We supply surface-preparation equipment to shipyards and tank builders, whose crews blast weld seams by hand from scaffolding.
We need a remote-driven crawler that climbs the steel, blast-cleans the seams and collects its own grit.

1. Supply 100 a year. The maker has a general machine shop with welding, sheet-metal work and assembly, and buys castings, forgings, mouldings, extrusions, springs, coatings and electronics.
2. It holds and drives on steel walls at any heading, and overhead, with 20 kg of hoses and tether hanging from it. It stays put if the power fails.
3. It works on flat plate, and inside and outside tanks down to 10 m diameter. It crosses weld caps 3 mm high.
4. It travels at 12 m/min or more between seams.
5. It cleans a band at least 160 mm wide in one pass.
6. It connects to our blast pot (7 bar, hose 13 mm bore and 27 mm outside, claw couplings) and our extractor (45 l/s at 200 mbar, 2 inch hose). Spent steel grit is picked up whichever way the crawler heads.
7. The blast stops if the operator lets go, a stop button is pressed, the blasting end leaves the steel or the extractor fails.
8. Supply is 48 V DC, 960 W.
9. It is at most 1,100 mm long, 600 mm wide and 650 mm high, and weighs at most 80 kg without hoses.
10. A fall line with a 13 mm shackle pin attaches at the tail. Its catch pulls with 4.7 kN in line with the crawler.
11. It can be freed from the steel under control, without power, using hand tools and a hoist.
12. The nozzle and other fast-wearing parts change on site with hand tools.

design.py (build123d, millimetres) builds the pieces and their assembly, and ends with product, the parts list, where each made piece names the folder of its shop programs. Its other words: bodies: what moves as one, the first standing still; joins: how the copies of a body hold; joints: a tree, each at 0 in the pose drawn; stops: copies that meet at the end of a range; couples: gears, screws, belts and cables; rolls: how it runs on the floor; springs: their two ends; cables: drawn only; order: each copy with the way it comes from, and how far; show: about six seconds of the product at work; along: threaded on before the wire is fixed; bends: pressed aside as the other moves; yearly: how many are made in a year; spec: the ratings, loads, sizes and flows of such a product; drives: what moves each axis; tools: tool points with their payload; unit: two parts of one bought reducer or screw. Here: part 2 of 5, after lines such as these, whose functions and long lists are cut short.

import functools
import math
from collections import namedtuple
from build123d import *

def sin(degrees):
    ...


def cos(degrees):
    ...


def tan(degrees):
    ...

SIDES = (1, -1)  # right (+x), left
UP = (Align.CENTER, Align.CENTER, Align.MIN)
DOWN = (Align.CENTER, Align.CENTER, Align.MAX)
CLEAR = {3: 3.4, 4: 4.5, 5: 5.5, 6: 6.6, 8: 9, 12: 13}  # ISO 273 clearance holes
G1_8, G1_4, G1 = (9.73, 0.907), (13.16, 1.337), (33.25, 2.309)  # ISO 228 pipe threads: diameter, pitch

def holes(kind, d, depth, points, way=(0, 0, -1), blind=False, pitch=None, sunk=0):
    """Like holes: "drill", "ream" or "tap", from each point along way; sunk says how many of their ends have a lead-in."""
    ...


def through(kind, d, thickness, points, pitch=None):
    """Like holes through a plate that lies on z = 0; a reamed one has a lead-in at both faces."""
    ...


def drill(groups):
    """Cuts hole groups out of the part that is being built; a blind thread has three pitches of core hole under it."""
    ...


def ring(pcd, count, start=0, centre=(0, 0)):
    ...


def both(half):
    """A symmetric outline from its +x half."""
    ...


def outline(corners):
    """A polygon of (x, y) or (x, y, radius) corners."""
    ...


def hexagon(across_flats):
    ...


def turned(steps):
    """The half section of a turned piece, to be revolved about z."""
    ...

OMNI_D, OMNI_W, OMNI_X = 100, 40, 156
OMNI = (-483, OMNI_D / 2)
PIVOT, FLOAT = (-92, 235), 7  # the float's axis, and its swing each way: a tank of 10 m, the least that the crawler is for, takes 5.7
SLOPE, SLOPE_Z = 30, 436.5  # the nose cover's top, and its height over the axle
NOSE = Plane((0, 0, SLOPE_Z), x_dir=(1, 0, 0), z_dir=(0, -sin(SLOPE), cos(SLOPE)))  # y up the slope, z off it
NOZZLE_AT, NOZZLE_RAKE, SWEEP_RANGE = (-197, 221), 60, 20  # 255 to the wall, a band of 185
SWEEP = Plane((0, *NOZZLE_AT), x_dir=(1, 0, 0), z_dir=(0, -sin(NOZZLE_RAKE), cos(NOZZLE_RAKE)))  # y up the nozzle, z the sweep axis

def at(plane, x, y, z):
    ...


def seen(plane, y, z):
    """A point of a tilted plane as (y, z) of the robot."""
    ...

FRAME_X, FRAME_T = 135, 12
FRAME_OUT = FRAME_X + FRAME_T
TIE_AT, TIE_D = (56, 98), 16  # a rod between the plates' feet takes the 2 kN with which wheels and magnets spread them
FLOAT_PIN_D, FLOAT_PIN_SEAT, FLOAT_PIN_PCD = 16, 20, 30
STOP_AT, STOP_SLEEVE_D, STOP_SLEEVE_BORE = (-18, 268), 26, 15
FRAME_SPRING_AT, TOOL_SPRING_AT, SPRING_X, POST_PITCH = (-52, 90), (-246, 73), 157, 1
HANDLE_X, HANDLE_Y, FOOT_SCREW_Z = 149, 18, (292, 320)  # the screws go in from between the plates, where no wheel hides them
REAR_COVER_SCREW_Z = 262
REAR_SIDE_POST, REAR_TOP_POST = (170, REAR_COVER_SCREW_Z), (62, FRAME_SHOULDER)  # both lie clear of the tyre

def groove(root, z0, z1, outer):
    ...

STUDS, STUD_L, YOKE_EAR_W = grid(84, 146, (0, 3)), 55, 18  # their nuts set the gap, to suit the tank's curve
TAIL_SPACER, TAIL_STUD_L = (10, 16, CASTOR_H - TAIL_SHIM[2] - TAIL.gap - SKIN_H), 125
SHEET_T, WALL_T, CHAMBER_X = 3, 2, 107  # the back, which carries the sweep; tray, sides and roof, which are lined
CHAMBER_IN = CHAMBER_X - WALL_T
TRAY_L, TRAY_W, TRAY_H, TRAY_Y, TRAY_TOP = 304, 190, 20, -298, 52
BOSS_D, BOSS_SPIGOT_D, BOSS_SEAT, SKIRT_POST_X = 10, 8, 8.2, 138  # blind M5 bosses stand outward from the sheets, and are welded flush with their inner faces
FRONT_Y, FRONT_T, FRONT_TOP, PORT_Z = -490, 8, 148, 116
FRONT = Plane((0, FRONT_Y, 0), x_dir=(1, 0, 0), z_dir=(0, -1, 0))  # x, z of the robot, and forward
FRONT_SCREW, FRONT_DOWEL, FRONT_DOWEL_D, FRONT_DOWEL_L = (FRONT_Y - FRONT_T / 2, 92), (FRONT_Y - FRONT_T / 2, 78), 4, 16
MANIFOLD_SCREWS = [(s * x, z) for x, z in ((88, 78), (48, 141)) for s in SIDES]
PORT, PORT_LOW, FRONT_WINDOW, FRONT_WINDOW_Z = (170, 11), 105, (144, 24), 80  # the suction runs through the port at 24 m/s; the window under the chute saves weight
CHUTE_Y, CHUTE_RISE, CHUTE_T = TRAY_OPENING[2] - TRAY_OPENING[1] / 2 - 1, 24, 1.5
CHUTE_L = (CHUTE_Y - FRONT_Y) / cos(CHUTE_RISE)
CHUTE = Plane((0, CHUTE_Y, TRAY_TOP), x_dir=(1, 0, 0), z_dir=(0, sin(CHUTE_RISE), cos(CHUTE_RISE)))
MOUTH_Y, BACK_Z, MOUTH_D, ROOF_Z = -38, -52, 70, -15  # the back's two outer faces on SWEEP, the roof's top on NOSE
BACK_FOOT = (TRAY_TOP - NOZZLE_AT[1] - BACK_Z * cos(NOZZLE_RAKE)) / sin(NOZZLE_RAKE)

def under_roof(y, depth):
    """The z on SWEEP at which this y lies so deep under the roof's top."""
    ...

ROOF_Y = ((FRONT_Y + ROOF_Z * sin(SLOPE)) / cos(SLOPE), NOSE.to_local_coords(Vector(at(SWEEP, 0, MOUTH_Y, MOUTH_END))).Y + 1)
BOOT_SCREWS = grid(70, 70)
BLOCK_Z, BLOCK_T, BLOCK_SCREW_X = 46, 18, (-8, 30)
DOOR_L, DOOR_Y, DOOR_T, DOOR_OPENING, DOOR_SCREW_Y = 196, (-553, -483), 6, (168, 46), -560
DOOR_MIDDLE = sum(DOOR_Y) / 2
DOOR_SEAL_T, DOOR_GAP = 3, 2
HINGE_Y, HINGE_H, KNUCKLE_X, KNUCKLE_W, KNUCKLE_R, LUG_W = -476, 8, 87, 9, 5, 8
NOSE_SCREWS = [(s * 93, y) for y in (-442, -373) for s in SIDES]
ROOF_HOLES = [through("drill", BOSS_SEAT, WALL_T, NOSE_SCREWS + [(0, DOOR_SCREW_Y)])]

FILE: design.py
def make_chamber_roof():
    with BuildPart() as roof:
        with BuildSketch():
            add(outline(both([(CHAMBER_IN, ROOF_Y[0]), (CHAMBER_IN, ROOF_Y[1])])))
            with Locations((0, DOOR_MIDDLE)):
                RectangleRounded(*DOOR_OPENING, 8, mode=Mode.SUBTRACT)
        extrude(amount=WALL_T)
        drill(ROOF_HOLES)
    return roof.part


TOOL_SCREWS = [(-452, 69), (-350, 72), (-275, 72), (-212, 156), (-318, 204)]
SIDE_OUTLINE = [(FRONT_Y, TRAY_TOP), seen(SWEEP, BACK_FOOT, BACK_Z), (*seen(SWEEP, MOUTH_Y, BACK_Z), 2 * SHEET_T), seen(SWEEP, MOUTH_Y, under_roof(MOUTH_Y, 0)), seen(NOSE, ROOF_Y[0], ROOF_Z)]
SIDE_HOLES = [through("drill", BOSS_SEAT, WALL_T, TOOL_SCREWS)]


def make_chamber_side():
    with BuildPart() as side:
        extrude(outline(SIDE_OUTLINE), WALL_T)
        drill(SIDE_HOLES)
    return side.part


Boss = namedtuple("Boss", "profile holes")  # z = 0 is the shoulder, on the sheet


def boss(d, length, thread_l):
    return Boss([(0, -WALL_T), (BOSS_SPIGOT_D, -WALL_T), (BOSS_SPIGOT_D, 0), (d, 0), (d, length, 0.3), (0, length)], [holes("tap", 5, thread_l, [(0, 0, length)], blind=True)])


def boss_body(shape):
    with BuildPart() as body:
        revolve(turned(shape.profile), Axis.Z)
        drill(shape.holes)
    return body.part


COVER_T, DOOR_BOSS_H, DOOR_BOSS_TOP = 3, 11, WALL_T + DOOR_GAP
WELD_BOSS, ROOF_BOSS = boss(BOSS_D, 9.5, 6.8), boss(12, -ROOF_Z - COVER_T, 8)  # the one lies in a hole of the tool plate, the other carries the nose cover
# The door's boss stands inward; the door is screwed down on it, and squeezes the foam by a third
DOOR_BOSS = Boss([(0, -DOOR_BOSS_H), (BOSS_D, -DOOR_BOSS_H), (BOSS_D, 0), (BOSS_SPIGOT_D, 0), (BOSS_SPIGOT_D, DOOR_BOSS_TOP, 0.3), (0, DOOR_BOSS_TOP)], [holes("tap", 5, 9, [(0, 0, DOOR_BOSS_TOP)], blind=True)])


def make_weld_boss():
    return boss_body(WELD_BOSS)


def make_roof_boss():
    return boss_body(ROOF_BOSS)


def make_door_boss():
    return boss_body(DOOR_BOSS)


# Rubber covers sides, roof, back, chute and the tray's underside; each side's liner is cut in two under the ridge, to go in by the tray's opening
LINER_T, LINER_GAP = 4, 1
LINER_FRONT, LINER_MOUTH, LINER_BACK = FRONT_Y + LINER_GAP, MOUTH_Y - SHEET_T - LINER_GAP, BACK_Z + SHEET_T + LINER_GAP
RIDGE = seen(SWEEP, LINER_MOUTH, under_roof(LINER_MOUTH, WALL_T + LINER_GAP))
SIDE_LINER = [(RIDGE[0], TRAY_TOP), (*RIDGE, 1), (LINER_FRONT, RIDGE[1] + (LINER_FRONT - RIDGE[0]) * tan(SLOPE), 2), (*seen(CHUTE, -CHUTE_L, CHUTE_T + LINER_GAP), 2),
              seen(CHUTE, (CHUTE_T + LINER_GAP) / tan(CHUTE_RISE), CHUTE_T + LINER_GAP)]
REAR_SIDE_LINER = [(RIDGE[0], TRAY_TOP), seen(SWEEP, BACK_FOOT - (LINER_BACK - BACK_Z) / tan(NOZZLE_RAKE), LINER_BACK), (*seen(SWEEP, LINER_MOUTH, LINER_BACK), 3), (*RIDGE, 1)]
BACK_LINER, BACK_LINER_Y = (198, 108), -104
LINER_X, LINER_LAP = CHAMBER_IN - LINER_T - 0.5, 6  # the roof's liner laps over the door's, and hides the seal from the grit
ROOF_LINER = both([(LINER_X, -574, 3), (LINER_X, -379, 3)])  # on NOSE
DOOR_LINER = (DOOR_OPENING[0] - 4, DOOR_OPENING[1] - 4)


def make_side_liner():
    with BuildPart() as liner:
        extrude(outline(SIDE_LINER), LINER_T)
    return liner.part


def make_rear_side_liner():
    with BuildPart() as liner:
        extrude(outline(REAR_SIDE_LINER), LINER_T)
    return liner.part


def make_back_liner():
    with BuildPart() as liner:
        with BuildSketch():
            RectangleRounded(*BACK_LINER, 3)
        extrude(amount=LINER_T)
    return liner.part


def make_roof_liner():
    with BuildPart() as liner:
        with BuildSketch():
            add(outline(ROOF_LINER))
            with Locations((0, DOOR_MIDDLE)):
                RectangleRounded(*(size - 2 * LINER_LAP for size in DOOR_OPENING), 6, mode=Mode.SUBTRACT)
            with Locations((0, DOOR_SCREW_Y)):
                Circle(BOSS_D / 2 + 2, mode=Mode.SUBTRACT)
        extrude(amount=LINER_T)
    return liner.part


def make_door_liner():
    with BuildPart() as liner:
        with BuildSketch():
            RectangleRounded(*DOOR_LINER, 6)
        extrude(amount=LINER_T)
    return liner.part


def make_chute_liner():
    with BuildPart() as liner:
        with BuildSketch():
            RectangleRounded(2 * LINER_X, CHUTE_L, 3, align=(Align.CENTER, Align.MAX))
        extrude(amount=LINER_T)
    return liner.part


DOOR_TAB_R, KNUCKLE_H = 7, 11
DOOR_PIN_D = 6
THUMB_THREAD_L, THUMB_ROOM = 7, 7.5  # the screw's thread draws back into the door's tab, and stays there under the tapped part
DOOR_HOLES = [
    holes("tap", 5, KNUCKLE_H, [(0, DOOR_SCREW_Y, KNUCKLE_H)]),
    holes("drill", CLEAR[5], THUMB_ROOM, [(0, DOOR_SCREW_Y, 0)], (0, 0, 1), blind=True),
    *[holes("drill", DOOR_PIN_D + 0.2, KNUCKLE_W, [(s * (KNUCKLE_X + KNUCKLE_W / 2), HINGE_Y, HINGE_H - DOOR_GAP)], (-s, 0, 0)) for s in SIDES],
]


def door_outline():
    with BuildSketch() as plan:
        with Locations((0, DOOR_MIDDLE)):
            RectangleRounded(DOOR_L, DOOR_Y[1] - DOOR_Y[0], 4)
        with Locations((0, DOOR_SCREW_Y + DOOR_TAB_R / 2)):
            SlotOverall(3 * DOOR_TAB_R, 2 * DOOR_TAB_R, rotation=90)
        with Locations(*[(s * KNUCKLE_X, HINGE_Y - KNUCKLE_R) for s in SIDES]):
            Rectangle(KNUCKLE_W, 4 * KNUCKLE_R)
    return plan.sketch


def make_door():
    with BuildPart() as door:
        extrude(door_outline(), DOOR_T)
        with BuildSketch():
            add(door_outline())
            with Locations((0, DOOR_Y[0])):
                Rectangle(DOOR_L, 4 * DOOR_TAB_R, align=(Align.CENTER, Align.MAX), mode=Mode.INTERSECT)
        extrude(amount=KNUCKLE_H)
        with Locations(*[(s * KNUCKLE_X, HINGE_Y, 0) for s in SIDES]):
            Box(KNUCKLE_W, 2 * KNUCKLE_R, KNUCKLE_H, align=UP)
        drill(DOOR_HOLES)
    return door.part


def make_door_seal():
    with BuildPart() as seal:
        with BuildSketch():
            RectangleRounded(DOOR_OPENING[0] + 16, DOOR_OPENING[1] + 16, 12)
            RectangleRounded(DOOR_OPENING[0] + 4, DOOR_OPENING[1] + 4, 8, mode=Mode.SUBTRACT)
        extrude(amount=DOOR_SEAL_T)
    return seal.part


LUG_HOLES = [through("tap", 5, LUG_W, [(0, HINGE_H)])]


def make_hinge_lug():
    with BuildPart() as lug:
        with BuildSketch():
            Rectangle(2 * KNUCKLE_R, HINGE_H, align=(Align.CENTER, Align.MIN))
            with Locations((0, HINGE_H)):
                Circle(KNUCKLE_R)
        extrude(amount=LUG_W)
        drill(LUG_HOLES)
    return lug.part


# ---------------------------------------------------------------- grit pick-up, of rubber

MOULD_DRAFT, CEILING = 1, TRAY_TOP - WALL_T
TROUGH, TROUGH_H, TROUGH_WALL, INLET_D = (290, 182), 28, 3, 13  # about the tray's middle, as are the outlines below
TROUGH_FRONT, TROUGH_SIDE, TROUGH_REAR, BRANCH_X, BRANCH_Y = -60, 114, 70, 73, (26, 57)  # its inner edge, with a branch to each riser
TROUGH_OPENING = both([(TROUGH_SIDE, TROUGH_FRONT, 6), (TROUGH_SIDE, BRANCH_Y[0], 4), (BRANCH_X, BRANCH_Y[0], 10), (BRANCH_X, BRANCH_Y[1], 10), (TROUGH_SIDE, BRANCH_Y[1], 4), (TROUGH_SIDE, TROUGH_REAR, 4)])
TROUGH_CORE = both([(120, -68, 12), (120, 32, 8), (78, 32, 6), (78, 51, 6), (120, 51, 8), (120, 73, 8)])  # the ducts run round this; its wall is thickest where the rebound strikes
INLETS = [(s * x, y) for s in SIDES for x, y in ((44, -78), (131, -78), (131, 0), (131, 78), (44, 80.5))]
RISER_D, RISER_BORE, RISER_X, RISER_END = 22, 16, 88, -50
RISER_Z = BACK_Z + SHEET_T + LINER_T + RISER_D / 2  # on SWEEP
RISER_FOOT = (CEILING - NOZZLE_AT[1] - RISER_Z * cos(NOZZLE_RAKE)) / sin(NOZZLE_RAKE)
LINER_OPENING = both([(LINER_X - 2, TROUGH_FRONT, 3), (LINER_X - 2, BRANCH_Y[0], 3), (BRANCH_X, BRANCH_Y[0], 10), (BRANCH_X, 54, 3)])
DUCT_MOUTH, DUCT_MOUTH_Y, DUCT_H = (PORT[0], 14), -77, 10
RIB_T, RIB_X, COVER_LIP, NOTCH, NOTCH_X = 4, (-87, -44, 0, 44, 87), (18, 25), (12, 6), (-66, -22, 22, 66)


def make_tray_liner():
    """It is the trough's lid too."""
    with BuildPart() as liner:
        with BuildSketch():
            RectangleRounded(*TROUGH, 6)
            add(outline(LINER_OPENING), mode=Mode.SUBTRACT)
            with Locations((0, DUCT_MOUTH_Y)):
                RectangleRounded(*DUCT_MOUTH, 3, mode=Mode.SUBTRACT)
            with Locations(*[(s * RISER_X, seen(SWEEP, RISER_FOOT, RISER_Z)[0] - TRAY_Y) for s in SIDES]):
                Circle(RISER_BORE / 2, mode=Mode.SUBTRACT)
        extrude(amount=LINER_T)
    return liner.part


def trough_ducts():
    with BuildPart() as ducts:
        with BuildSketch():
            RectangleRounded(*(size - 2 * TROUGH_WALL for size in TROUGH), 6)
        extrude(amount=TROUGH_WALL - TROUGH_H, taper=MOULD_DRAFT)
        extrude(outline(TROUGH_CORE), TROUGH_WALL - TROUGH_H, taper=-MOULD_DRAFT, mode=Mode.SUBTRACT)
        with Locations(*INLETS):
            Cone(INLET_D / 2 - 0.5, INLET_D / 2, TROUGH_H, align=DOWN)
    return ducts.part


def make_pickup_trough():
    """It hangs from z = 0."""
    with BuildPart() as trough:
        with BuildSketch():
            RectangleRounded(*TROUGH, 9)
        extrude(amount=-TROUGH_H, taper=MOULD_DRAFT)
        extrude(outline(TROUGH_OPENING), -TROUGH_H, taper=-MOULD_DRAFT, mode=Mode.SUBTRACT)
        add(trough_ducts(), mode=Mode.SUBTRACT)
    return trough.part


def make_riser():
    with BuildPart() as riser:
        revolve(groove(RISER_BORE, -RISER_D, RISER_END - RISER_FOOT, RISER_D), Axis.Z)
        split(bisect_by=Plane((0, 0, 0), z_dir=(0, -cos(NOZZLE_RAKE), sin(NOZZLE_RAKE))))
    return riser.part


CHUTE_COVER_Z = CHUTE_T + LINER_T + DUCT_H  # its underside, on CHUTE


def make_chute_cover():
    """Its ribs stand on the chute's liner, and its lip on the tray's."""
    under, nose = Plane.XY.offset(CHUTE_COVER_Z), -CHUTE_L - CHUTE_COVER_Z * tan(CHUTE_RISE)
    with BuildPart() as cover:
        with BuildSketch(under.offset(LINER_T)):
            add(outline(both([(LINER_X, nose - LINER_T), (LINER_X, COVER_LIP[1])])))
            with Locations(*[(x, nose - LINER_T) for x in NOTCH_X]):
                Rectangle(NOTCH[0], 2 * (NOTCH[1] + LINER_T), mode=Mode.SUBTRACT)
        extrude(amount=-LINER_T, taper=MOULD_DRAFT)
        with BuildSketch(under):
            with Locations(*[(x, 0) for x in RIB_X]):
                Rectangle(RIB_T, -nose, align=(Align.CENTER, Align.MAX))
        extrude(amount=-DUCT_H, taper=MOULD_DRAFT)
        extrude(under * outline(both([(LINER_X - 0.5, COVER_LIP[0]), (LINER_X - 0.5, COVER_LIP[1] - 0.5)])), -CHUTE_COVER_Z, taper=MOULD_DRAFT)
        for face in (Plane.XY.offset(CEILING), FRONT.reverse()):
            split(bisect_by=Plane(CHUTE.location.inverse() * face.location))
    return cover.part


# ---------------------------------------------------------------- brush skirt

# The four holders are welded into a frame that slides round the tray. A spring on each side presses it on the steel with 17 N, and it rocks both ways between them:
# it follows a tank's curve and the bristles' wear
SKIRT_PLAY, SKIRT_DROP = 1, 12
HOLDER_W, HOLDER_H, HOLDER_WALL, HOLDER_Z, FIN_TOP, BRUSH_T = 8, 15, 2, 11, 45, 4
BRUSH_PLAY = 0.15  # the glue line on each side of a brush's back
SKIRT_RISE = TRAY_TOP - TRAY_H - HOLDER_Z - HOLDER_H
HOLDER_SECTION = [(HOLDER_WALL, 0), (HOLDER_WALL, FIN_TOP - HOLDER_Z), (0, FIN_TOP - HOLDER_Z), (0, HOLDER_H), (HOLDER_WALL - HOLDER_W, HOLDER_H), (HOLDER_WALL - HOLDER_W, 0),
                  (-BRUSH_T - BRUSH_PLAY, 0), (-BRUSH_T - BRUSH_PLAY, HOLDER_H - HOLDER_WALL), (BRUSH_PLAY, HOLDER_H - HOLDER_WALL), (BRUSH_PLAY, 0)]
SIDE_BRUSH_L, CROSS_BRUSH_L = TRAY_W + 2 * SKIRT_PLAY, TRAY_L + 2 * (SKIRT_PLAY + HOLDER_WALL)
BRUSH_SPLAY = HOLDER_WALL - 0.1  # the side brushes' bristles spread into the skirt's corners
HANGER_T, HANGER_W, HANGER_TIP, HANGER_HOLE, HANGER_STUDS, HANGER_STUD_Z, HANGER_STUD_L = 2, 30, -11, 11.5, (9, -9), 39, 8
HANGER_TOP = TRAY_TOP + SKIRT_DROP + HANGER_T
HANGER_REACH, HANGER_H = CROSS_BRUSH_L / 2 + HANGER_T - SKIRT_POST_X, HANGER_TOP - HANGER_STUD_Z + 6
SKIRT_SPRING_OD, SKIRT_SPRING_WIRE, SKIRT_SPRING_COILS, SKIRT_SPRING_FREE, SKIRT_SPRING_L = 15, 1.2, 10, 56, 32
SKIRT_POST_TOP = HANGER_TOP + SKIRT_SPRING_L
SKIRT_POST = boss(BOSS_D, SKIRT_POST_TOP - TRAY_TOP, 8)
SIDE_HOLDER_HOLES = [holes("drill", 3, HOLDER_WALL, [(x, 0, HANGER_STUD_Z - HOLDER_Z) for x in HANGER_STUDS], (0, 1, 0))]  # for flush-head studs


def make_side_brush_holder():
    with BuildPart() as holder:
        extrude(Plane.YZ * outline(HOLDER_SECTION), SIDE_BRUSH_L / 2, both=True)
        drill(SIDE_HOLDER_HOLES)
    return holder.part


def make_cross_brush_holder():
    with BuildPart() as holder:
        extrude(Plane.YZ * outline(HOLDER_SECTION), CROSS_BRUSH_L / 2, both=True)
    return holder.part


def hanger_slots():
    """Open toward the leg's end, so that the hanger drops over post and studs at once; x runs along the leg."""
    with BuildSketch() as slots:
        with Locations(*[(HANGER_H, y) for y in HANGER_STUDS]):
            SlotCenterToCenter(2 * (HANGER_H - HANGER_TOP + HANGER_STUD_Z), CLEAR[3])
    return slots.sketch


def make_skirt_hanger():
    """It lies on its back; the post passes through the origin."""
    t = HANGER_T
    with BuildPart() as hanger:
        extrude(Plane.XZ * outline([(HANGER_TIP, 0), (HANGER_REACH, 0, 2 * t), (HANGER_REACH, HANGER_H), (HANGER_REACH - t, HANGER_H), (HANGER_REACH - t, t, t), (HANGER_TIP, t)]), HANGER_W / 2, both=True)
        extrude(Plane((HANGER_REACH, 0, 0), x_dir=(0, 0, 1), z_dir=(-1, 0, 0)) * hanger_slots(), t, mode=Mode.SUBTRACT)
        drill([through("drill", HANGER_HOLE, t, [(0, 0)])])
    return hanger.part


def make_skirt_post():
    return boss_body(SKIRT_POST)


def make_skirt_spring():
    with BuildPart() as spring:
        revolve(groove(SKIRT_SPRING_OD - 2 * SKIRT_SPRING_WIRE, 0, SKIRT_SPRING_L, SKIRT_SPRING_OD), Axis.Z)
    return spring.part


# ---------------------------------------------------------------- suction manifold: x, z of the robot, and forward

MANIFOLD_GASKET_T, GASKET_SQUEEZE, FLANGE_T, FLANGE_LOW = 1, 0.2, 4, 64
MANIFOLD = FRONT.offset(FRONT_T + MANIFOLD_GASKET_T - GASKET_SQUEEZE)
PLENUM_BASE, PLENUM_FRONT, PLENUM_DEPTH, PLENUM_H, PLENUM_WALL = 100, 46, 27, 36, 4
PLENUM_SLANT = math.degrees(math.atan((PLENUM_DEPTH - FLANGE_T) / (PLENUM_BASE - PLENUM_FRONT)))
TAPPING_X = 68
TAPPINGS = [((s * TAPPING_X, PORT_Z, PLENUM_DEPTH - (TAPPING_X - PLENUM_FRONT) * tan(PLENUM_SLANT)), (s * sin(PLENUM_SLANT), 0, cos(PLENUM_SLANT))) for s in SIDES]
ELBOW_D, ELBOW_WALL, ELBOW_R = 33.7, 1.6, 25  # a short weld elbow DN 25, EN 10253-3 type 2D
# A thin carbide facing takes the grit, and leaves the elbow its bore. With its spigot and socket the elbow is a wear part that one set screw holds
ELBOW_FACING, SPIGOT_SEAT, SPIGOT_MOUTH, SPIGOT_L, SPIGOT_COLLAR, SEAT_BOSS_D = 0.25, 35, 32, 14, 2, 41
ELBOW_BORE, ELBOW_Z = round(ELBOW_D - 2 * (ELBOW_WALL + ELBOW_FACING)), PLENUM_DEPTH + SPIGOT_COLLAR
ELBOW_SCREW_PAD, ELBOW_SCREW_Z = 27, 19  # under the plenum
MANIFOLD_HOLES = [
    through("drill", CLEAR[5], FLANGE_T, MANIFOLD_SCREWS),
    holes("drill", SPIGOT_SEAT, SPIGOT_L, [(0, PORT_Z, PLENUM_DEPTH)], sunk=1),
    holes("tap", 6, ELBOW_SCREW_PAD - SPIGOT_SEAT / 2 + 1, [(0, PORT_Z - ELBOW_SCREW_PAD, ELBOW_SCREW_Z)], (0, 1, 0)),
    *[holes("tap", G1_4[0], PLENUM_WALL, [point], [-c for c in way], pitch=G1_4[1]) for point, way in TAPPINGS],
]
FLANGE_OUTLINE = both([(CHAMBER_X, FLANGE_LOW, 6), (CHAMBER_X, FRONT_TOP, 6)])


def plenum(wall):
    """The plenum's outer body, or the room inside it."""
    base = PLENUM_BASE + (FLANGE_T + 8) / tan(PLENUM_SLANT) - wall / sin(PLENUM_SLANT)
    front = PLENUM_FRONT - wall * tan(PLENUM_SLANT / 2)
    with BuildPart() as body:
        with BuildSketch(Plane.XZ.offset(-PORT_Z)):
            add(outline(both([(base, -8), (front, PLENUM_DEPTH - wall, 20 - wall)])))
        extrude(amount=PLENUM_H / 2 - wall, both=True)
        split(bisect_by=Plane.XY.offset(-1 if wall else FLANGE_T / 2))
        with Locations((0, PORT_Z, 0)):
            Box(2 * (CHAMBER_X - 2 - 2 * wall), 2 * PLENUM_H, 4 * PLENUM_DEPTH, mode=Mode.INTERSECT)
        fillet([e for e in body.edges() if abs(abs(e.center().Y - PORT_Z) - PLENUM_H / 2 + wall) < 0.01 and e.center().Z > FLANGE_T], PLENUM_WALL - wall / 2)
    return body.part


def plenum_room():
    """The room inside, round the bridge that takes the elbow's spigot; it is as wide as the spigot's mouth right back to the flange."""
    with BuildPart() as room:
        add(plenum(PLENUM_WALL))
        with Locations((0, PORT_Z, PLENUM_DEPTH)):
            Box(SEAT_BOSS_D, PLENUM_H, SPIGOT_L, align=DOWN, mode=Mode.SUBTRACT)
        with Locations((0, PORT_Z, PLENUM_DEPTH - PLENUM_WALL)):
            Cylinder(SPIGOT_MOUTH / 2, PLENUM_DEPTH - PLENUM_WALL + 1, align=DOWN)
    return room.part

def manifold_casting():
    with BuildPart() as casting:
        extrude(outline(FLANGE_OUTLINE), FLANGE_T)
        add(plenum(0))
        with Locations((0, PORT_Z, 0)):
            Cylinder(SEAT_BOSS_D / 2, PLENUM_DEPTH, align=UP)
        fillet([e for e in casting.edges() if abs(e.center().Z - FLANGE_T) < 0.01 and PLENUM_H / 2 - 0.01 < abs(e.center().Y - PORT_Z) < SEAT_BOSS_D / 2 + 0.01], 1.5)
        with Locations((0, PORT_Z - ELBOW_SCREW_PAD, 0)):
            Box(12, ELBOW_SCREW_PAD - SPIGOT_SEAT / 2, ELBOW_SCREW_Z + 6, align=(Align.CENTER, Align.MIN, Align.MIN))
        add(plenum_room(), mode=Mode.SUBTRACT)
    return casting.part


def make_manifold():
    with BuildPart() as manifold:
        add(manifold_casting())
        drill(MANIFOLD_HOLES)
    return manifold.part


def make_manifold_gasket():
    with BuildPart() as gasket:
        with BuildSketch():
            add(outline(FLANGE_OUTLINE))
            with Locations((0, PORT_LOW + PORT[1] / 2)):
                RectangleRounded(*PORT, 3, mode=Mode.SUBTRACT)
        extrude(amount=MANIFOLD_GASKET_T)
        drill([through("drill", CLEAR[5], MANIFOLD_GASKET_T, MANIFOLD_SCREWS)])
    return gasket.part


SOCKET_D, SOCKET_WALL, SOCKET_H, SOCKET_NECK, SOCKET_CONE = 51, 3, 81, 19, 36  # takes a 2 inch suction hose
DIFFUSER_ANGLE = 8  # the bore opens gently from the elbow's to the hose's, so that the air slows without loss of suction
DIFFUSER_END = SOCKET_NECK + (SOCKET_D / 2 - SOCKET_WALL - ELBOW_BORE / 2) / tan(DIFFUSER_ANGLE)
SOCKET_PROFILE = [(ELBOW_BORE, 0), (ELBOW_D, 0), (ELBOW_D, SOCKET_NECK), (SOCKET_D, SOCKET_CONE), (SOCKET_D, SOCKET_H, 0.5), (SOCKET_D - 2 * SOCKET_WALL, SOCKET_H, 0.5),
                  (SOCKET_D - 2 * SOCKET_WALL, DIFFUSER_END), (ELBOW_BORE, SOCKET_NECK)]
SPIGOT_REACH = SPIGOT_L - 0.5  # it seats on its collar alone, and ends clear of the seat's floor
SPIGOT_PROFILE = [(SPIGOT_MOUTH, -SPIGOT_REACH), (SPIGOT_SEAT - 0.1, -SPIGOT_REACH, 0.6), (SPIGOT_SEAT - 0.1, 0), (SPIGOT_SEAT + 3, 0), (SPIGOT_SEAT + 3, SPIGOT_COLLAR), (ELBOW_BORE, SPIGOT_COLLAR), (ELBOW_BORE, 3 - SPIGOT_REACH)]


def make_elbow_spigot():
    with BuildPart() as spigot:
        revolve(turned(SPIGOT_PROFILE), Axis.Z)
    return spigot.part


def make_suction_socket():
    with BuildPart() as socket:
        revolve(turned(SOCKET_PROFILE), Axis.Z)
    return socket.part


# ---------------------------------------------------------------- tool side plates, float and omni axles

TOOL_T = 10
TOOL_OUT = CHAMBER_X + TOOL_T
BUSH_OD, BUSH_L, BUSH_FLANGE_D, BUSH_FLANGE_T = 18, 12, 24, 1
AXLE_PILOT, AXLE_PCD, AXLE_FLANGE_D, AXLE_FLANGE_T = 12, 26, 36, 7  # the omni wheels' stub axles
HOOD_SCREWS_ON_NOSE = [(-183, -50), (-323.6, -121.6)]
HOOD_SCREWS = [seen(NOSE, *place) for place in HOOD_SCREWS_ON_NOSE]
# A dowel in the chamber's front and a piloted tie put the two plates in line, whatever the welding has done to the chamber
TOOL_TIE_AT, TOOL_TIE_PILOT, TOOL_TIE_PILOT_L, FRONT_SCREW_HOLE, BOSS_HOLE = (-56, 250), 12, 8, 6, BOSS_D + 1
DOOR_SWITCH_AT = (-540, -10)  # on NOSE: through an ear of the right plate it faces the door's edge
TOOL_OUTLINE = [(-505, 28, 12), (-461, 28, 10), (-446, TRAY_TOP + 2, 15), (-232, TRAY_TOP + 2, 8), (-216, 100, 20), (-140, 214, 30), (-80, 214, 20), (6, 238, 14), (11, 270, 20), (-8, 303, 14),
                (*seen(NOSE, -174, -34), 15), (*seen(NOSE, -522, -23), 4), (*seen(NOSE, -532, -4), 4), (*seen(NOSE, -550, -4), 6), (-478, 99, 5), (-505, 99, 5)]
TOOL_WINDOWS = [[(-452, 86, 8), (-250, 86, 8), (-224, 164, 8), (-322, 192, 8), (-452, 129, 8)], [(-292, 216, 8), (-202, 180, 8), (-122, 252, 8), (-152, 294, 8)],
                [(-110, 262, 8), (-50, 268, 8), (-52, 294, 8), (-122, 303, 8)]]
STOP_SLOT_W = STOP_SLEEVE_D + 2  # the sleeve swells by 0.6 on its pin, and touches only the slot's ends
STOP_ARM = math.dist(PIVOT, STOP_AT)
STOP_ANGLE = math.degrees(math.atan2(STOP_AT[1] - PIVOT[1], STOP_AT[0] - PIVOT[0]))
TOOL_HOLES = [
    through("ream", BUSH_OD, TOOL_T, [PIVOT]),
    through("drill", BOSS_HOLE, TOOL_T, TOOL_SCREWS),
    through("drill", FRONT_SCREW_HOLE, TOOL_T, [FRONT_SCREW]),
    through("ream", FRONT_DOWEL_D, TOOL_T, [FRONT_DOWEL]),
    through("ream", TOOL_TIE_PILOT, TOOL_T, [TOOL_TIE_AT]),
    through("ream", AXLE_PILOT, TOOL_T, [OMNI]),
    through("tap", 8, TOOL_T, [TOOL_SPRING_AT, seen(NOSE, *DOOR_SWITCH_AT)], pitch=POST_PITCH),
    through("tap", 5, TOOL_T, HOOD_SCREWS + ring(AXLE_PCD, 4, 45, OMNI)),
]


def make_tool_plate():
    swing = FLOAT - math.degrees((STOP_SLOT_W - STOP_SLEEVE_D - 0.2) / 2 / STOP_ARM)
    with BuildPart() as plate:
        with BuildSketch():
            add(outline(TOOL_OUTLINE))
            for window in TOOL_WINDOWS:
                add(outline(window), mode=Mode.SUBTRACT)
            SlotArc(CenterArc(PIVOT, STOP_ARM, STOP_ANGLE - swing, 2 * swing, mode=Mode.PRIVATE), STOP_SLOT_W, mode=Mode.SUBTRACT)
        extrude(amount=TOOL_T)
        drill(TOOL_HOLES)
    return plate.part


TOOL_TIE_END = CHAMBER_X + TOOL_TIE_PILOT_L
TOOL_TIE_HALF = [(0, TOOL_TIE_END), (TOOL_TIE_PILOT - 0.02, TOOL_TIE_END, 0.6), (TOOL_TIE_PILOT - 0.02, CHAMBER_X), (TIE_D, CHAMBER_X, 0.3)]
TOOL_TIE_PROFILE = [*[(d, -z, *edge) for d, z, *edge in TOOL_TIE_HALF], *reversed(TOOL_TIE_HALF)]
TOOL_TIE_HOLES = [holes("tap", 6, 17, [(0, 0, s * TOOL_TIE_END)], (0, 0, -s), blind=True) for s in SIDES]


def make_tool_tie():
    with BuildPart() as tie:
        revolve(turned(TOOL_TIE_PROFILE), Axis.Z)
        drill(TOOL_TIE_HOLES)
    return tie.part


FLOAT_PIN_HEAD_D, FLOAT_PIN_HEAD_T, FLOAT_SIDE_PLAY = 38, 4, 0.6
FLOAT_PIN_SHOULDER = TOOL_OUT + BUSH_FLANGE_T + FLOAT_SIDE_PLAY - FRAME_OUT
FLOAT_PIN_TIP = FLOAT_PIN_SHOULDER - BUSH_L - 2
FLOAT_PIN_PROFILE = [(0, FLOAT_PIN_TIP), (FLOAT_PIN_D - 0.04, FLOAT_PIN_TIP, 1), (FLOAT_PIN_D - 0.04, FLOAT_PIN_SHOULDER), (FLOAT_PIN_SEAT - 0.02, FLOAT_PIN_SHOULDER, 0.5),
                     (FLOAT_PIN_SEAT - 0.02, 0), (FLOAT_PIN_HEAD_D, 0), (FLOAT_PIN_HEAD_D, FLOAT_PIN_HEAD_T, 0.5), (0, FLOAT_PIN_HEAD_T)]
FLOAT_PIN_HOLES = [through("drill", CLEAR[4], FLOAT_PIN_HEAD_T, ring(FLOAT_PIN_PCD, 2, 90))]


def make_float_pin():
    with BuildPart() as pin:
        revolve(turned(FLOAT_PIN_PROFILE), Axis.Z)
        drill(FLOAT_PIN_HOLES)
    return pin.part


Stud = namedtuple("Stud", "af profile thread grooves")  # turned from hexagon bar; thread: d, pitch, from, to; grooves: root, from, to


def stud_body(stud):
    with BuildPart() as body:
        revolve(turned(stud.profile), Axis.Z)
        extrude(hexagon(stud.af), 100, both=True, mode=Mode.INTERSECT)
        for cut in stud.grooves:
            revolve(groove(*cut, 2 * stud.af), Axis.Z, mode=Mode.SUBTRACT)
    return body.part


# Each suction switch stands on a stub whose closed nose turns its back on the grit. Clean air from a bleed hole purges it, and should it still block, vents the switch, which then stops the blast
STUB_H, STUB_L, STUB_NOSE_D, SWITCH_THREAD_L = 18, 20, 8, 10
SWITCH_STUB = Stud(17, [(0, -STUB_L), (STUB_NOSE_D, -STUB_L, 0.8), (STUB_NOSE_D, -11), (G1_8[0], -10), (G1_8[0], 0), (19.7, 0), (19.7, STUB_H), (0, STUB_H)], (*G1_8, -11, -2), [(8.2, -2, 0)])
STUB_BORES = [holes("drill", 4, STUB_H + STUB_L - 4, [(0, 0, STUB_H)], blind=True), holes("tap", G1_8[0], SWITCH_THREAD_L + 1.5, [(0, 0, STUB_H)], blind=True, pitch=G1_8[1])]
STUB_HOLES = [holes("drill", 3, STUB_NOSE_D, [(0, STUB_NOSE_D / 2, 6 - STUB_L)], (0, -1, 0)), holes("drill", 1, 5, [(0, SWITCH_STUB.af / 2, 5.5)], (0, -1, 0))]


def make_switch_stub():
    with BuildPart() as stub:
        add(stud_body(SWITCH_STUB))
        drill(STUB_BORES + STUB_HOLES)
    return stub.part


STOP_SLEEVE_L = TOOL_T + BUSH_FLANGE_T + FLOAT_SIDE_PLAY  # up to the pin's shoulder


def make_stop_sleeve():
    with BuildPart() as sleeve:
        Cylinder(STOP_SLEEVE_D / 2, STOP_SLEEVE_L, align=UP)
        Cylinder(STOP_SLEEVE_BORE / 2, STOP_SLEEVE_L, align=UP, mode=Mode.SUBTRACT)
    return sleeve.part


SPRING_OD, SPRING_WIRE, SPRING_COILS, SPRING_FREE, SPRING_NECK, POST_HEAD_D = 14, 2.2, 65, 165, 6, 9  # a hook passes over the post's head
SPRING_L = math.dist(FRAME_SPRING_AT, TOOL_SPRING_AT) + SPRING_NECK  # inside the hooks, as is the free length


def spring_post(reach, plate_t):
    """An M8 x 1 stud whose neck, reach from its shoulder, takes a spring's hook."""
    half = SPRING_OD / 2 + 0.5
    neck, head = reach - half, reach + half
    return Stud(13, [(0, -plate_t), (8, -plate_t, 0.7), (8, 0), (15.2, 0), (15.2, neck), (POST_HEAD_D, neck), (POST_HEAD_D, head + 3, 0.8), (0, head + 3)], (8, POST_PITCH, -plate_t, -2),
                [(6.6, -2, 0), (SPRING_NECK, neck, head)])


FRAME_POST, TOOL_POST = spring_post(SPRING_X - FRAME_OUT, FRAME_T), spring_post(SPRING_X - TOOL_OUT, TOOL_T)


def make_frame_spring_post():
    with BuildPart() as post:
        add(stud_body(FRAME_POST))
    return post.part


def make_tool_spring_post():
    with BuildPart() as post:
        add(stud_body(TOOL_POST))
    return post.part


def make_float_spring():
    with BuildPart() as spring:
        Cylinder(SPRING_OD / 2, SPRING_L, align=UP)
        Cylinder(SPRING_OD / 2 - SPRING_WIRE, SPRING_L, align=UP, mode=Mode.SUBTRACT)
    return spring.part


BALL_BORE, BALL_OD, BALL_W = 12, 28, 8  # 6001
OMNI_SEAT = OMNI_X - OMNI_W / 2 + 1 - TOOL_OUT
OMNI_END = OMNI_SEAT + OMNI_W - 2.2
OMNI_AXLE_PROFILE = [(0, 2 - TOOL_T), (AXLE_PILOT - 0.02, 2 - TOOL_T, 0.6), (AXLE_PILOT - 0.02, 0), (AXLE_FLANGE_D, 0, 0.3), (AXLE_FLANGE_D, AXLE_FLANGE_T, 0.5), (16, AXLE_FLANGE_T),
                     (16, OMNI_SEAT), (BALL_BORE - 0.01, OMNI_SEAT), (BALL_BORE - 0.01, OMNI_END, 0.6), (0, OMNI_END)]
OMNI_AXLE_HOLES = [through("drill", CLEAR[5], AXLE_FLANGE_T, ring(AXLE_PCD, 4, 45)), holes("tap", 5, 12, [(0, 0, OMNI_END)], blind=True)]


def make_omni_axle():
    with BuildPart() as axle:
        revolve(turned(OMNI_AXLE_PROFILE), Axis.Z)
        drill(OMNI_AXLE_HOLES)
    return axle.part


# ---------------------------------------------------------------- nozzle sweep, drawn on SWEEP

GEARBOX_Z, GEARBOX_W, GEARBOX_PCD, WORM_X, WORM_FLANGE_Y = BLOCK_Z + BLOCK_T, 45, 55, 25, 45
FLAG_Z, FLAG_T, FLAG_W, FLAG_L, FLAG_SCREW_X = 38, 3, 12, 60, 15
HARD_STOP_D, HARD_STOP_R, HARD_STOP_L = 5, 42, 20
HARD_STOP_ANGLE = SWEEP_RANGE + 2 + math.degrees(math.asin((FLAG_W + HARD_STOP_D) / 2 / HARD_STOP_R))
HARD_STOPS = [(-HARD_STOP_R * cos(HARD_STOP_ANGLE), s * HARD_STOP_R * sin(HARD_STOP_ANGLE)) for s in SIDES]
LIMIT_R = 55
LIMIT_ANGLE = SWEEP_RANGE + 1 + math.degrees(math.asin(FLAG_W / 2 / LIMIT_R))  # the flag's edge trips a switch between the end of the range and the stop
LIMIT_SWITCHES = [(-LIMIT_R * cos(LIMIT_ANGLE), s * LIMIT_R * sin(LIMIT_ANGLE)) for s in SIDES]
BLOCK_OUTLINE = [(-62, MOUTH_Y), (40, MOUTH_Y), (40, 34, 8), (-62, 34, 8)]
BLOCK_LIP_D = 24
BLOCK_HOLES = [
    through("drill", CLEAR[4], BLOCK_T, ring(GEARBOX_PCD, 4, 45)),
    through("ream", HARD_STOP_D, BLOCK_T, HARD_STOPS),
    through("tap", 8, BLOCK_T, LIMIT_SWITCHES, pitch=1),
    holes("tap", 6, 12, [(x, MOUTH_Y, BLOCK_T / 2) for x in BLOCK_SCREW_X], (0, 1, 0), blind=True),
]


def make_sweep_block():
    with BuildPart() as block:
        extrude(outline(BLOCK_OUTLINE), BLOCK_T)
        with Locations((0, 0, BLOCK_T)):
            CounterBoreHole(BLOCK_LIP_D / 2, BALL_OD / 2, 2 * BALL_W)  # H7, for two 6001
        drill(BLOCK_HOLES)
    return block.part


ARM_W, ARM_Y, ARM_BACK, ARM_PIN_Z, ARM_PIN_D, NOZZLE_SEAT_D = 44, (-10, 12), -22, 29, 4, 30
SWEEP_SHAFT_Z, SWEEP_KEY, SWEEP_KEY_L, SWEEP_KEY_SINK = (19, GEARBOX_Z + GEARBOX_W - 0.5), 4, 20, 2.5  # DIN 6885 keyway
SWEEP_KEY_Z = GEARBOX_Z + GEARBOX_W / 2
SWEEP_SHAFT_PROFILE = [(0, SWEEP_SHAFT_Z[0]), (BALL_BORE - 0.01, SWEEP_SHAFT_Z[0], 0.6), (BALL_BORE - 0.01, FLAG_Z), (16, FLAG_Z, 0.3), (16, GEARBOX_Z - 2 * BALL_W, 0.3),
                       (BALL_BORE - 0.01, GEARBOX_Z - 2 * BALL_W), (BALL_BORE - 0.01, SWEEP_SHAFT_Z[1], 0.6), (0, SWEEP_SHAFT_Z[1])]
SWEEP_SHAFT_HOLES = [holes("tap", 5, 9, [(0, 0, SWEEP_SHAFT_Z[1])], blind=True), holes("ream", ARM_PIN_D, BALL_BORE, [(0, BALL_BORE / 2, ARM_PIN_Z)], (0, -1, 0))]


def make_sweep_shaft():
    with BuildPart() as shaft:
        revolve(turned(SWEEP_SHAFT_PROFILE), Axis.Z)
        with BuildSketch(Plane.YZ.offset(BALL_BORE / 2 - SWEEP_KEY_SINK)):
            with Locations((0, SWEEP_KEY_Z)):
                SlotOverall(SWEEP_KEY_L, SWEEP_KEY, rotation=90)
        extrude(amount=SWEEP_KEY, mode=Mode.SUBTRACT)
        drill(SWEEP_SHAFT_HOLES)
    return shaft.part


ARM_HOLES = [
    holes("ream", BALL_BORE, FLAG_Z - NOZZLE_SEAT_D / 2 + 2, [(0, 0, FLAG_Z)]),
    holes("ream", ARM_PIN_D, ARM_Y[1] - ARM_Y[0], [(0, ARM_Y[1], ARM_PIN_Z)], (0, -1, 0)),
    holes("tap", 4, 8, [(s * FLAG_SCREW_X, 0, FLAG_Z) for s in SIDES], blind=True),
    *[holes("tap", 5, (ARM_W - NOZZLE_SEAT_D) / 2 + 1, [(s * ARM_W / 2, 1, 0)], (-s, 0, 0)) for s in SIDES],
]


def arm_outline():
    return outline(both([(ARM_W / 2, ARM_BACK, 14), (ARM_W / 2, FLAG_Z, 1)]))


def make_sweep_arm():
    with BuildPart() as arm:
        with BuildSketch(Plane.XZ.offset(-ARM_Y[1])):
            add(arm_outline())
            Circle(NOZZLE_SEAT_D / 2, mode=Mode.SUBTRACT)
        extrude(amount=ARM_Y[1] - ARM_Y[0])
        drill(ARM_HOLES)
    return arm.part


def make_sweep_flag():
    with BuildPart() as flag:
        with BuildSketch():
            add(outline([(ARM_W / 2, -11.5, 3), (ARM_W / 2, 11.5, 3), (-ARM_W / 2, 11.5, 3), (-28, FLAG_W / 2, 3), (-FLAG_L, FLAG_W / 2, 2), (-FLAG_L, -FLAG_W / 2, 2), (-28, -FLAG_W / 2, 3), (-ARM_W / 2, -11.5, 3)]))
            Circle(8.25, mode=Mode.SUBTRACT)
        extrude(amount=FLAG_T)
        drill([through("drill", CLEAR[4], FLAG_T, [(s * FLAG_SCREW_X, 0) for s in SIDES])])
    return flag.part


# At 7 bar the nozzle blows 20 l/s. The extractor draws 45 l/s through the elbow, at 200 mbar, so that 25 l/s come in under the brushes
NOZZLE_D, NOZZLE_HEAD_D, NOZZLE_HEAD_T, NOZZLE_L, NOZZLE_BORE = 20, 24, 6, 82, 4
HOSE_BORE, HOSE_D = 13, 27  # blast hose, gripped from outside: the grit meets only rubber and carbide
NOZZLE_WASHER, NOZZLE_WASHER_SQUEEZE = (HOSE_BORE, 30, 2), 0.4
HOLDER_HEAD_D, HOLDER_COLLAR, HOLDER_END, NOZZLE_TOP = 38, 14, -42, 29
HOLDER_RELIEF = (29.8, HOLDER_COLLAR, HOLDER_COLLAR + 3.5)
NOZZLE_HOLDER_PROFILE = [(NOZZLE_D + 0.2, HOLDER_END), (NOZZLE_SEAT_D - 0.04, HOLDER_END, 1), (NOZZLE_SEAT_D - 0.04, ARM_Y[1]), (HOLDER_HEAD_D, ARM_Y[1], 0.3), (HOLDER_HEAD_D, HOLDER_COLLAR, 0.3), (G1[0], HOLDER_COLLAR),
                         (G1[0], NOZZLE_TOP, 1.5), (NOZZLE_HEAD_D + 0.2, NOZZLE_TOP), (NOZZLE_HEAD_D + 0.2, NOZZLE_TOP - NOZZLE_HEAD_T), (NOZZLE_D + 0.2, NOZZLE_TOP - NOZZLE_HEAD_T)]


def make_nozzle_holder():
    """With its set screws loose it lifts out on the hose, and is screwed off the hose's end to change the nozzle."""
    with BuildPart() as holder:
        revolve(turned(NOZZLE_HOLDER_PROFILE), Axis.Z)
        revolve(groove(*HOLDER_RELIEF, HOLDER_HEAD_D), Axis.Z, mode=Mode.SUBTRACT)
    return holder.part


BOOT_FLANGE, BOOT_T, BOOT_H, BOOT_RING_BORE = 86, 2, 26, 77
BOOT_OUTSIDE = [(74, BOOT_T), (71, 14), (58, 14), (53, 8), (50, 8), (34, 21.5), (33.5, BOOT_H)]
BOOT_CUFF = 0.95 * NOZZLE_SEAT_D  # stretched over the nozzle holder
BOOT_INSIDE = [(BOOT_CUFF, BOOT_H), (BOOT_CUFF, 21), (48.5, 6), (55, 6), (60, 12), (67.5, 12), (MOUTH_D + 0.5, 0)]


def boot_flange(bore):
    with BuildSketch() as flange:
        RectangleRounded(BOOT_FLANGE, BOOT_FLANGE, 8)
        Circle(bore / 2, mode=Mode.SUBTRACT)
        with Locations(*BOOT_SCREWS):
            Circle(CLEAR[3] / 2, mode=Mode.SUBTRACT)
    return flange.sketch


def make_boot():
    with BuildPart() as boot:
        extrude(boot_flange(BOOT_OUTSIDE[0][0]), BOOT_T)
        revolve(turned([(BOOT_OUTSIDE[0][0] + 1, 0), (BOOT_OUTSIDE[0][0] + 1, BOOT_T), *BOOT_OUTSIDE, *BOOT_INSIDE]), Axis.Z)
    return boot.part


def make_boot_ring():
    with BuildPart() as clamp:
        extrude(boot_flange(BOOT_RING_BORE), SHEET_T)
    return clamp.part


# ---------------------------------------------------------------- covers, vacuum formed and routed

DRAFT = 1.6  # on the upright walls
# Each screw is tightened on a flanged steel sleeve, and the plastic is held only by the rubber washer under the flange, in a hole with room to move
COVER_SLEEVE_D, COVER_SLEEVE_L, COVER_FLANGE_D, COVER_FLANGE_T, COVER_WASHER, COVER_HOLE, POST_GAP = 7, 4.3, 11, 1, (7, 14, 1.5), 7.5, 0.15
NOSE_LOW, NOSE_ARCH_Z, NOSE_EDGE_R, NOSE_REAR_Y = 74, 103, 5, -262
NOSE_PLAN = both([(208.5, -492, 52), (208.5, -296, 56), (133, NOSE_REAR_Y, 30)])  # at NOSE_LOW
NOSE_WINDOW = both([(110, -620), (110, -466, 10)])  # on NOSE
NOSE_OPENING = both([(125, -250), (125, -355, 6), (78, -355, 6), (78, -373, 6)])  # on NOSE, under the hood
NOSE_ARCH = [(-520, NOSE_LOW - 20), (-434, NOSE_LOW - 20), (-434, NOSE_ARCH_Z, 29), (-520, NOSE_ARCH_Z)]
NOSE_HOLES = [holes("drill", COVER_HOLE, COVER_T, [at(NOSE, x, y, 0) for x, y in NOSE_SCREWS], tuple(-NOSE.z_dir))]
FORM_RUN_OUT = 12  # the formed walls run on below the trim line


@functools.cache
def nose_body(inset):
    low = NOSE_LOW - FORM_RUN_OUT
    with BuildPart() as body:
        with BuildSketch(Plane.XY.offset(low)):
            add(outline(NOSE_PLAN))
            offset(amount=FORM_RUN_OUT * tan(DRAFT) - inset)
        extrude(amount=260, taper=DRAFT)
        split(bisect_by=NOSE.offset(-inset), keep=Keep.BOTTOM)
        fillet(max(body.faces(), key=lambda f: f.normal_at().dot(NOSE.z_dir)).edges(), NOSE_EDGE_R - inset)
    return body.part


def make_nose_cover():
    with BuildPart() as cover:
        add(nose_body(0))
        add(nose_body(COVER_T), mode=Mode.SUBTRACT)
        split(bisect_by=Plane.XY.offset(NOSE_LOW))
        extrude(Plane.YZ * outline(NOSE_ARCH), 220, both=True, mode=Mode.SUBTRACT)
        for opening in (NOSE_WINDOW, NOSE_OPENING):
            extrude(NOSE.offset(1) * outline(opening), -12, mode=Mode.SUBTRACT)
        with Locations((0, NOSE_PLAN[0][1], 0)):
            Box(2 * NOSE_WINDOW[0][0], 30, 200, align=UP, mode=Mode.SUBTRACT)
        with Locations((0, NOSE_REAR_Y, 0)):
            Box(2 * NOSE_OPENING[0][0], 40, 320, align=UP, mode=Mode.SUBTRACT)
        drill(NOSE_HOLES)
    return cover.part


HOOD_POST_L = (14, 16)
HOOD_X = TOOL_OUT + HOOD_POST_L[0] + POST_GAP + HOOD_SCREWS_ON_NOSE[0][1] * tan(DRAFT) + COVER_T
HOOD_DEEP, HOOD_RIM_Z, HOOD_EDGE_R = -178, -22, 6
# sections on NOSE: height, half width, front, back, corner radius; the lowest has tight corners, so that the cheeks stay flat and lift past their posts
HOOD_ROWS = [(HOOD_DEEP, HOOD_X - HOOD_DEEP * tan(DRAFT), -388 + HOOD_DEEP * tan(DRAFT), 30 - HOOD_DEEP * tan(DRAFT), 14),
             (0, HOOD_X, -388, 30, 42), (70, 111, -364, 9, 36), (84, 91, -345, -6, 20)]
VENT_L, VENT_W, VENT_X, VENT_Y, VENT_PITCH, VENT_ROWS = 75, 8, 41.5, -253, 17.4, 10
VENTS = [(s * VENT_X, VENT_Y + k * VENT_PITCH) for s in SIDES for k in range(VENT_ROWS)]
HOSE_ARCH = both([(30, HOOD_DEEP - 5), (30, 32, 28)])  # x and height; lets the blast hose in


def on_nose(y, z):
    return tuple(NOSE.to_local_coords(Vector(0, y, z)))[1:]


HOOD_SEAM, CHEEK_GAP, CHEEK_LOW = 0.5, 2, 142
CHEEK_TOP = SLOPE_Z + (NOSE_REAR_Y - 5.3) * tan(SLOPE)
# the lower edge of the hood, seen from the side, on NOSE
HOOD_EDGE = [(HOOD_ROWS[0][2] - 5, HOOD_SEAM), (on_nose(NOSE_REAR_Y + CHEEK_GAP - (CHEEK_TOP - NOSE_LOW) * tan(DRAFT), CHEEK_TOP)[0], HOOD_SEAM, 4.5), on_nose(NOSE_REAR_Y + CHEEK_GAP - (CHEEK_LOW - NOSE_LOW) * tan(DRAFT), CHEEK_LOW),
             on_nose(-241, 112), (*on_nose(-146, 261), 60), (-2, HOOD_RIM_Z, 20), (45, HOOD_RIM_Z)]


def hood_rows(inset):
    """The sections of a surface that lies inset inside the hood's skin."""
    def moved(pairs):
        """Each corner of the line (height, reach), moved inward by inset."""
        leans = [math.atan2(a[1] - b[1], b[0] - a[0]) for a, b in zip(pairs, pairs[1:])]
        leans = [leans[0], *leans, math.pi / 2]
        return [(h - inset * math.sin((a + b) / 2) / math.cos((b - a) / 2), r - inset * math.cos((a + b) / 2) / math.cos((b - a) / 2)) for (h, r), a, b in zip(pairs, leans, leans[1:])]

    wide = moved([(row[0], row[1]) for row in HOOD_ROWS])
    return [(h, x, row[2] + row[1] - x, row[3] - row[1] + x, row[4] - row[1] + x) for (h, x), row in zip(wide, HOOD_ROWS)]


@functools.cache
def hood_body(inset):
    with BuildPart() as body:
        for height, half, front, back, radius in hood_rows(inset):
            with BuildSketch(Plane.XY.offset(height)):
                with Locations((0, (front + back) / 2)):
                    RectangleRounded(2 * half, back - front, radius)
        loft(ruled=True)
        rims = body.edges().filter_by(lambda e: abs((e % 0.5).Z) < 0.01 and e.center().Z > HOOD_ROWS[2][0] / 2)
        fillet(rims, HOOD_EDGE_R - inset)
    return body.part


def hood_screw_x(height):
    return HOOD_X - height * tan(DRAFT)


HOOD_HOLES = [holes("drill", COVER_HOLE, 10, [(s * (hood_screw_x(z) + 2), y, z) for y, z in HOOD_SCREWS_ON_NOSE], (-s, 0, 0)) for s in SIDES]


def make_hood():
    with BuildPart() as hood:
        add(hood_body(0))
        add(hood_body(COVER_T), mode=Mode.SUBTRACT)
        extrude(Plane.YZ * outline([*HOOD_EDGE, (HOOD_EDGE[-1][0], HOOD_DEEP - 5), (HOOD_EDGE[0][0], HOOD_DEEP - 5)]), 150, both=True, mode=Mode.SUBTRACT)
        extrude(Plane.XZ * outline(HOSE_ARCH), -50, mode=Mode.SUBTRACT)
        with BuildSketch(Plane.XY.offset(HOOD_ROWS[-1][0])):
            with Locations(*VENTS):
                SlotOverall(VENT_L, VENT_W)
        extrude(amount=-2 * COVER_T, mode=Mode.SUBTRACT)
        drill(HOOD_HOLES)
    return hood.part


REAR_POST_L, REAR_TOP, REAR_TOP_X, REAR_LOW, REAR_Y, REAR_EDGE_R = 30, 350, 163, 160, (-120, 335), 5
REAR_X = FRAME_OUT + REAR_POST_L + POST_GAP + COVER_T  # at the height of its screws
REAR_BULGE_X, REAR_BULGE_Y, REAR_SLOPE = 206, (178, 202), [(-120, 276), (-36, REAR_TOP)]
REAR_OPENING_X, REAR_OPENING_Y, REAR_LIP = 125, 110, 14
REAR_EDGE = [(-135, REAR_LOW), (-88, REAR_LOW, 6), (-62, 232, 12), (165, 232, 12), (200, 184, 6), (252, 184), (252, 243, 12), (278, 243, 12), (278, 184), (290, 184, 6), (330, 208, 6), (350, 208)]
REAR_NOTCH = both([(FRAME_OUT + 6, REAR_LOW - 20), (FRAME_OUT + 6, 216, 5), (98, 216, 5), (98, 316, 12)])  # clears the frame's tails, tether and stop button
HANDLE_HOLE_D, REAR_TOP_POST_X = 27, FRAME_X + FRAME_T / 2
COUPLING_NOTCH = both([(29, REAR_OPENING_Y - 20), (29, 156, 12)])  # the cover lifts past the blast coupling


def rear_wall_x(z):
    return REAR_X + (REAR_COVER_SCREW_Z - z) * tan(DRAFT)


def rear_cheeks(inset):
    """The narrow part between the wheels, with its sloping front."""
    low = REAR_LOW - FORM_RUN_OUT
    lean = (REAR_COVER_SCREW_Z - low) * tan(DRAFT)
    with BuildPart() as body:
        with BuildSketch(Plane.XY.offset(low)):
            add(outline(both([(REAR_X + lean - inset, REAR_Y[0] - lean + inset), (REAR_X + lean - inset, REAR_BULGE_Y[1] + 30)])))
        extrude(amount=REAR_TOP - inset - low, taper=DRAFT)
        (y0, z0), (y1, z1) = REAR_SLOPE
        split(bisect_by=Plane((0, y0, z0), z_dir=(0, z0 - z1, y1 - y0)).offset(-inset), keep=Keep.BOTTOM)
        fillet(body.edges().filter_by(Axis.X).filter_by(lambda e: e.center().Z > low + 1 and e.center().Y < 0), 36 - inset)
        rims = [e for e in body.edges() if abs(e.center().X) > REAR_TOP_X and e.center().Z > low + 1 and e.center().Y < REAR_BULGE_Y[1]]
        chamfer(rims, rear_wall_x(REAR_TOP) - REAR_TOP_X - inset * (2 - 1 / cos(45)))
        fillet([e for e in body.edges() if abs(e.center().X) > REAR_TOP_X - 2 and abs((e % 0.5).Y) > 0.99 and e.center().Z > REAR_COVER_SCREW_Z], REAR_EDGE_R + 1 - inset)
    return body.part


def rear_tail(inset):
    """The wide part behind the wheels."""
    low = REAR_LOW - FORM_RUN_OUT
    lean = (REAR_COVER_SCREW_Z - low) * tan(DRAFT)
    with BuildPart() as body:
        with BuildSketch(Plane.XY.offset(low)):
            add(outline(both([(REAR_X - 24, REAR_BULGE_Y[0] - 20), (REAR_BULGE_X, REAR_BULGE_Y[1], 10), (REAR_BULGE_X, REAR_Y[1], 12)])))
            offset(amount=lean - inset, kind=Kind.INTERSECTION)
        extrude(amount=REAR_TOP - inset - low, taper=DRAFT)
        for s in SIDES:
            split(bisect_by=Plane((s * REAR_TOP_X, 0, REAR_TOP), z_dir=(s, 0, 1)).offset(-inset), keep=Keep.BOTTOM)
        fillet([e for e in body.edges() if e.center().Z > REAR_COVER_SCREW_Z and e.center().Y > REAR_BULGE_Y[1] + 20 and abs((e % 0.5).Z) < 0.9], REAR_EDGE_R + 1 - inset)
    return body.part


@functools.cache
def rear_body(inset):
    with BuildPart() as body:
        add(rear_cheeks(inset))
        add(rear_tail(inset))
        with BuildSketch(Plane.XY.offset(REAR_TOP - REAR_LIP - inset)):
            add(outline(both([(REAR_OPENING_X + inset, REAR_Y[0] - 20), (REAR_OPENING_X + inset, REAR_OPENING_Y + inset, 10 + inset)])))
        extrude(amount=2 * REAR_LIP, mode=Mode.SUBTRACT)
        rim = body.edges().filter_by_position(Axis.X, -REAR_OPENING_X - inset - 0.01, REAR_OPENING_X + inset + 0.01).filter_by_position(Axis.Y, REAR_Y[0], REAR_OPENING_Y + inset + 0.01)
        fillet([e for e in rim if e.center().Z > REAR_TOP - REAR_LIP - inset + 0.5 and abs((e % 0.5).Z) < 0.9], REAR_EDGE_R - inset)
    return body.part


REAR_HOLES = [*[holes("drill", COVER_HOLE, 10, [(s * (REAR_X + 2), *REAR_SIDE_POST)], (-s, 0, 0)) for s in SIDES], holes("drill", COVER_HOLE, COVER_T, [(s * REAR_TOP_POST_X, REAR_TOP_POST[0], REAR_TOP) for s in SIDES])]
REAR_OPENING = both([(REAR_OPENING_X - 0.5, REAR_Y[0] - 20), (REAR_OPENING_X - 0.5, REAR_OPENING_Y - 0.5, 9.5)])


def make_rear_cover():
    with BuildPart() as cover:
        add(rear_body(0))
        add(rear_body(COVER_T), mode=Mode.SUBTRACT)
        extrude(Plane.YZ * outline([*REAR_EDGE, (REAR_EDGE[-1][0], REAR_LOW - 20), (REAR_EDGE[0][0], REAR_LOW - 20)]), 220, both=True, mode=Mode.SUBTRACT)
        for opening in (REAR_OPENING, COUPLING_NOTCH):
            extrude(outline(opening), REAR_TOP + 1, mode=Mode.SUBTRACT)
        extrude(Plane.XZ.offset(15 - REAR_Y[1]) * outline(REAR_NOTCH), -30, mode=Mode.SUBTRACT)
        drill([holes("drill", HANDLE_HOLE_D, 10, [(s * HANDLE_X, HANDLE_Y, REAR_TOP) for s in SIDES]), *REAR_HOLES])
    return cover.part


# ---------------------------------------------------------------- standard parts

CAP_HEAD = {3: (5.5, 2.5), 4: (7, 3), 5: (8.5, 4), 6: (10, 5), 8: (13, 6)}  # ISO 4762: diameter, key
BUTTON_HEAD = {3: (5.7, 1.65, 2), 4: (7.6, 2.2, 2.5), 5: (9.5, 2.75, 3)}  # ISO 7380: diameter, height, key

# Screws, studs, nuts and dowels go in with anaerobic thread-locker, which also seals the tapped holes that pass through the chamber.
# None is used near the covers, which it would craze: their screws and posts have a dry nylon patch. The door screw runs dry, the jack screws in grease.
SCREWS = {
    "Hub screw": ("ISO4762", 6, 20), "Reducer screw": ("ISO4762", 6, 20), "Wheel servo screw": ("ISO4762", 5, 16), "Wheel screw": ("ISO4762", 8, 25), "Cap screw": ("ISO4762", 3, 10),
    "Bar screw": ("ISO4762", 8, 30), "Castor plate screw": ("ISO4762", 6, 25), "Castor screw": ("ISO4762", 8, 16), "Carrier screw": ("ISO4762", 6, 25), "Magnet cover screw": ("ISO7380", 4, 8),
    "Foot screw": ("ISO4762", 8, 25), "Shaft screw": ("ISO4762", 8, 30), "Skirt screw": ("ISO4762", 5, 8), "Front screw": ("ISO4762", 5, 16), "Elbow screw": ("ISO4026", 6, 10), "Clamp screw": ("ISO4762", 5, 35), "Tool tie screw": ("ISO4762", 6, 20),
    "Tab screw": ("ISO4762", 6, 16), "Damper screw": ("ISO4762", 4, 8), "Board screw": ("ISO4762", 3, 6), "Lid screw": ("ISO4762", 4, 12),
    "Float pin screw": ("ISO4762", 4, 12), "Axle screw": ("ISO4762", 5, 16), "Tool screw": ("ISO4762", 5, 8), "Bracket screw": ("ISO4762", 6, 25), "Manifold screw": ("ISO4762", 5, 12),
    "Nose magnet screw": ("ISO4762", 5, 30), "Omni screw": ("ISO4762", 5, 10), "Block screw": ("ISO4762", 6, 12), "Worm reducer screw": ("ISO4762", 4, 25),
    "Sweep servo screw": ("ISO4762", 4, 12), "Sweep shaft screw": ("ISO4762", 5, 8), "Flag screw": ("ISO7380", 4, 10), "Boot screw": ("ISO7380", 3, 8), "Holder set screw": ("ISO4026", 5, 8),
    "Nose cover screw": ("ISO7380", 5, 12), "Hood screw": ("ISO7380", 5, 12), "Rear cover screw": ("ISO7380", 5, 12), "Magnet stud": ("ROD", 8, STUD_L), "Tail stud": ("ROD", 8, TAIL_STUD_L),
}
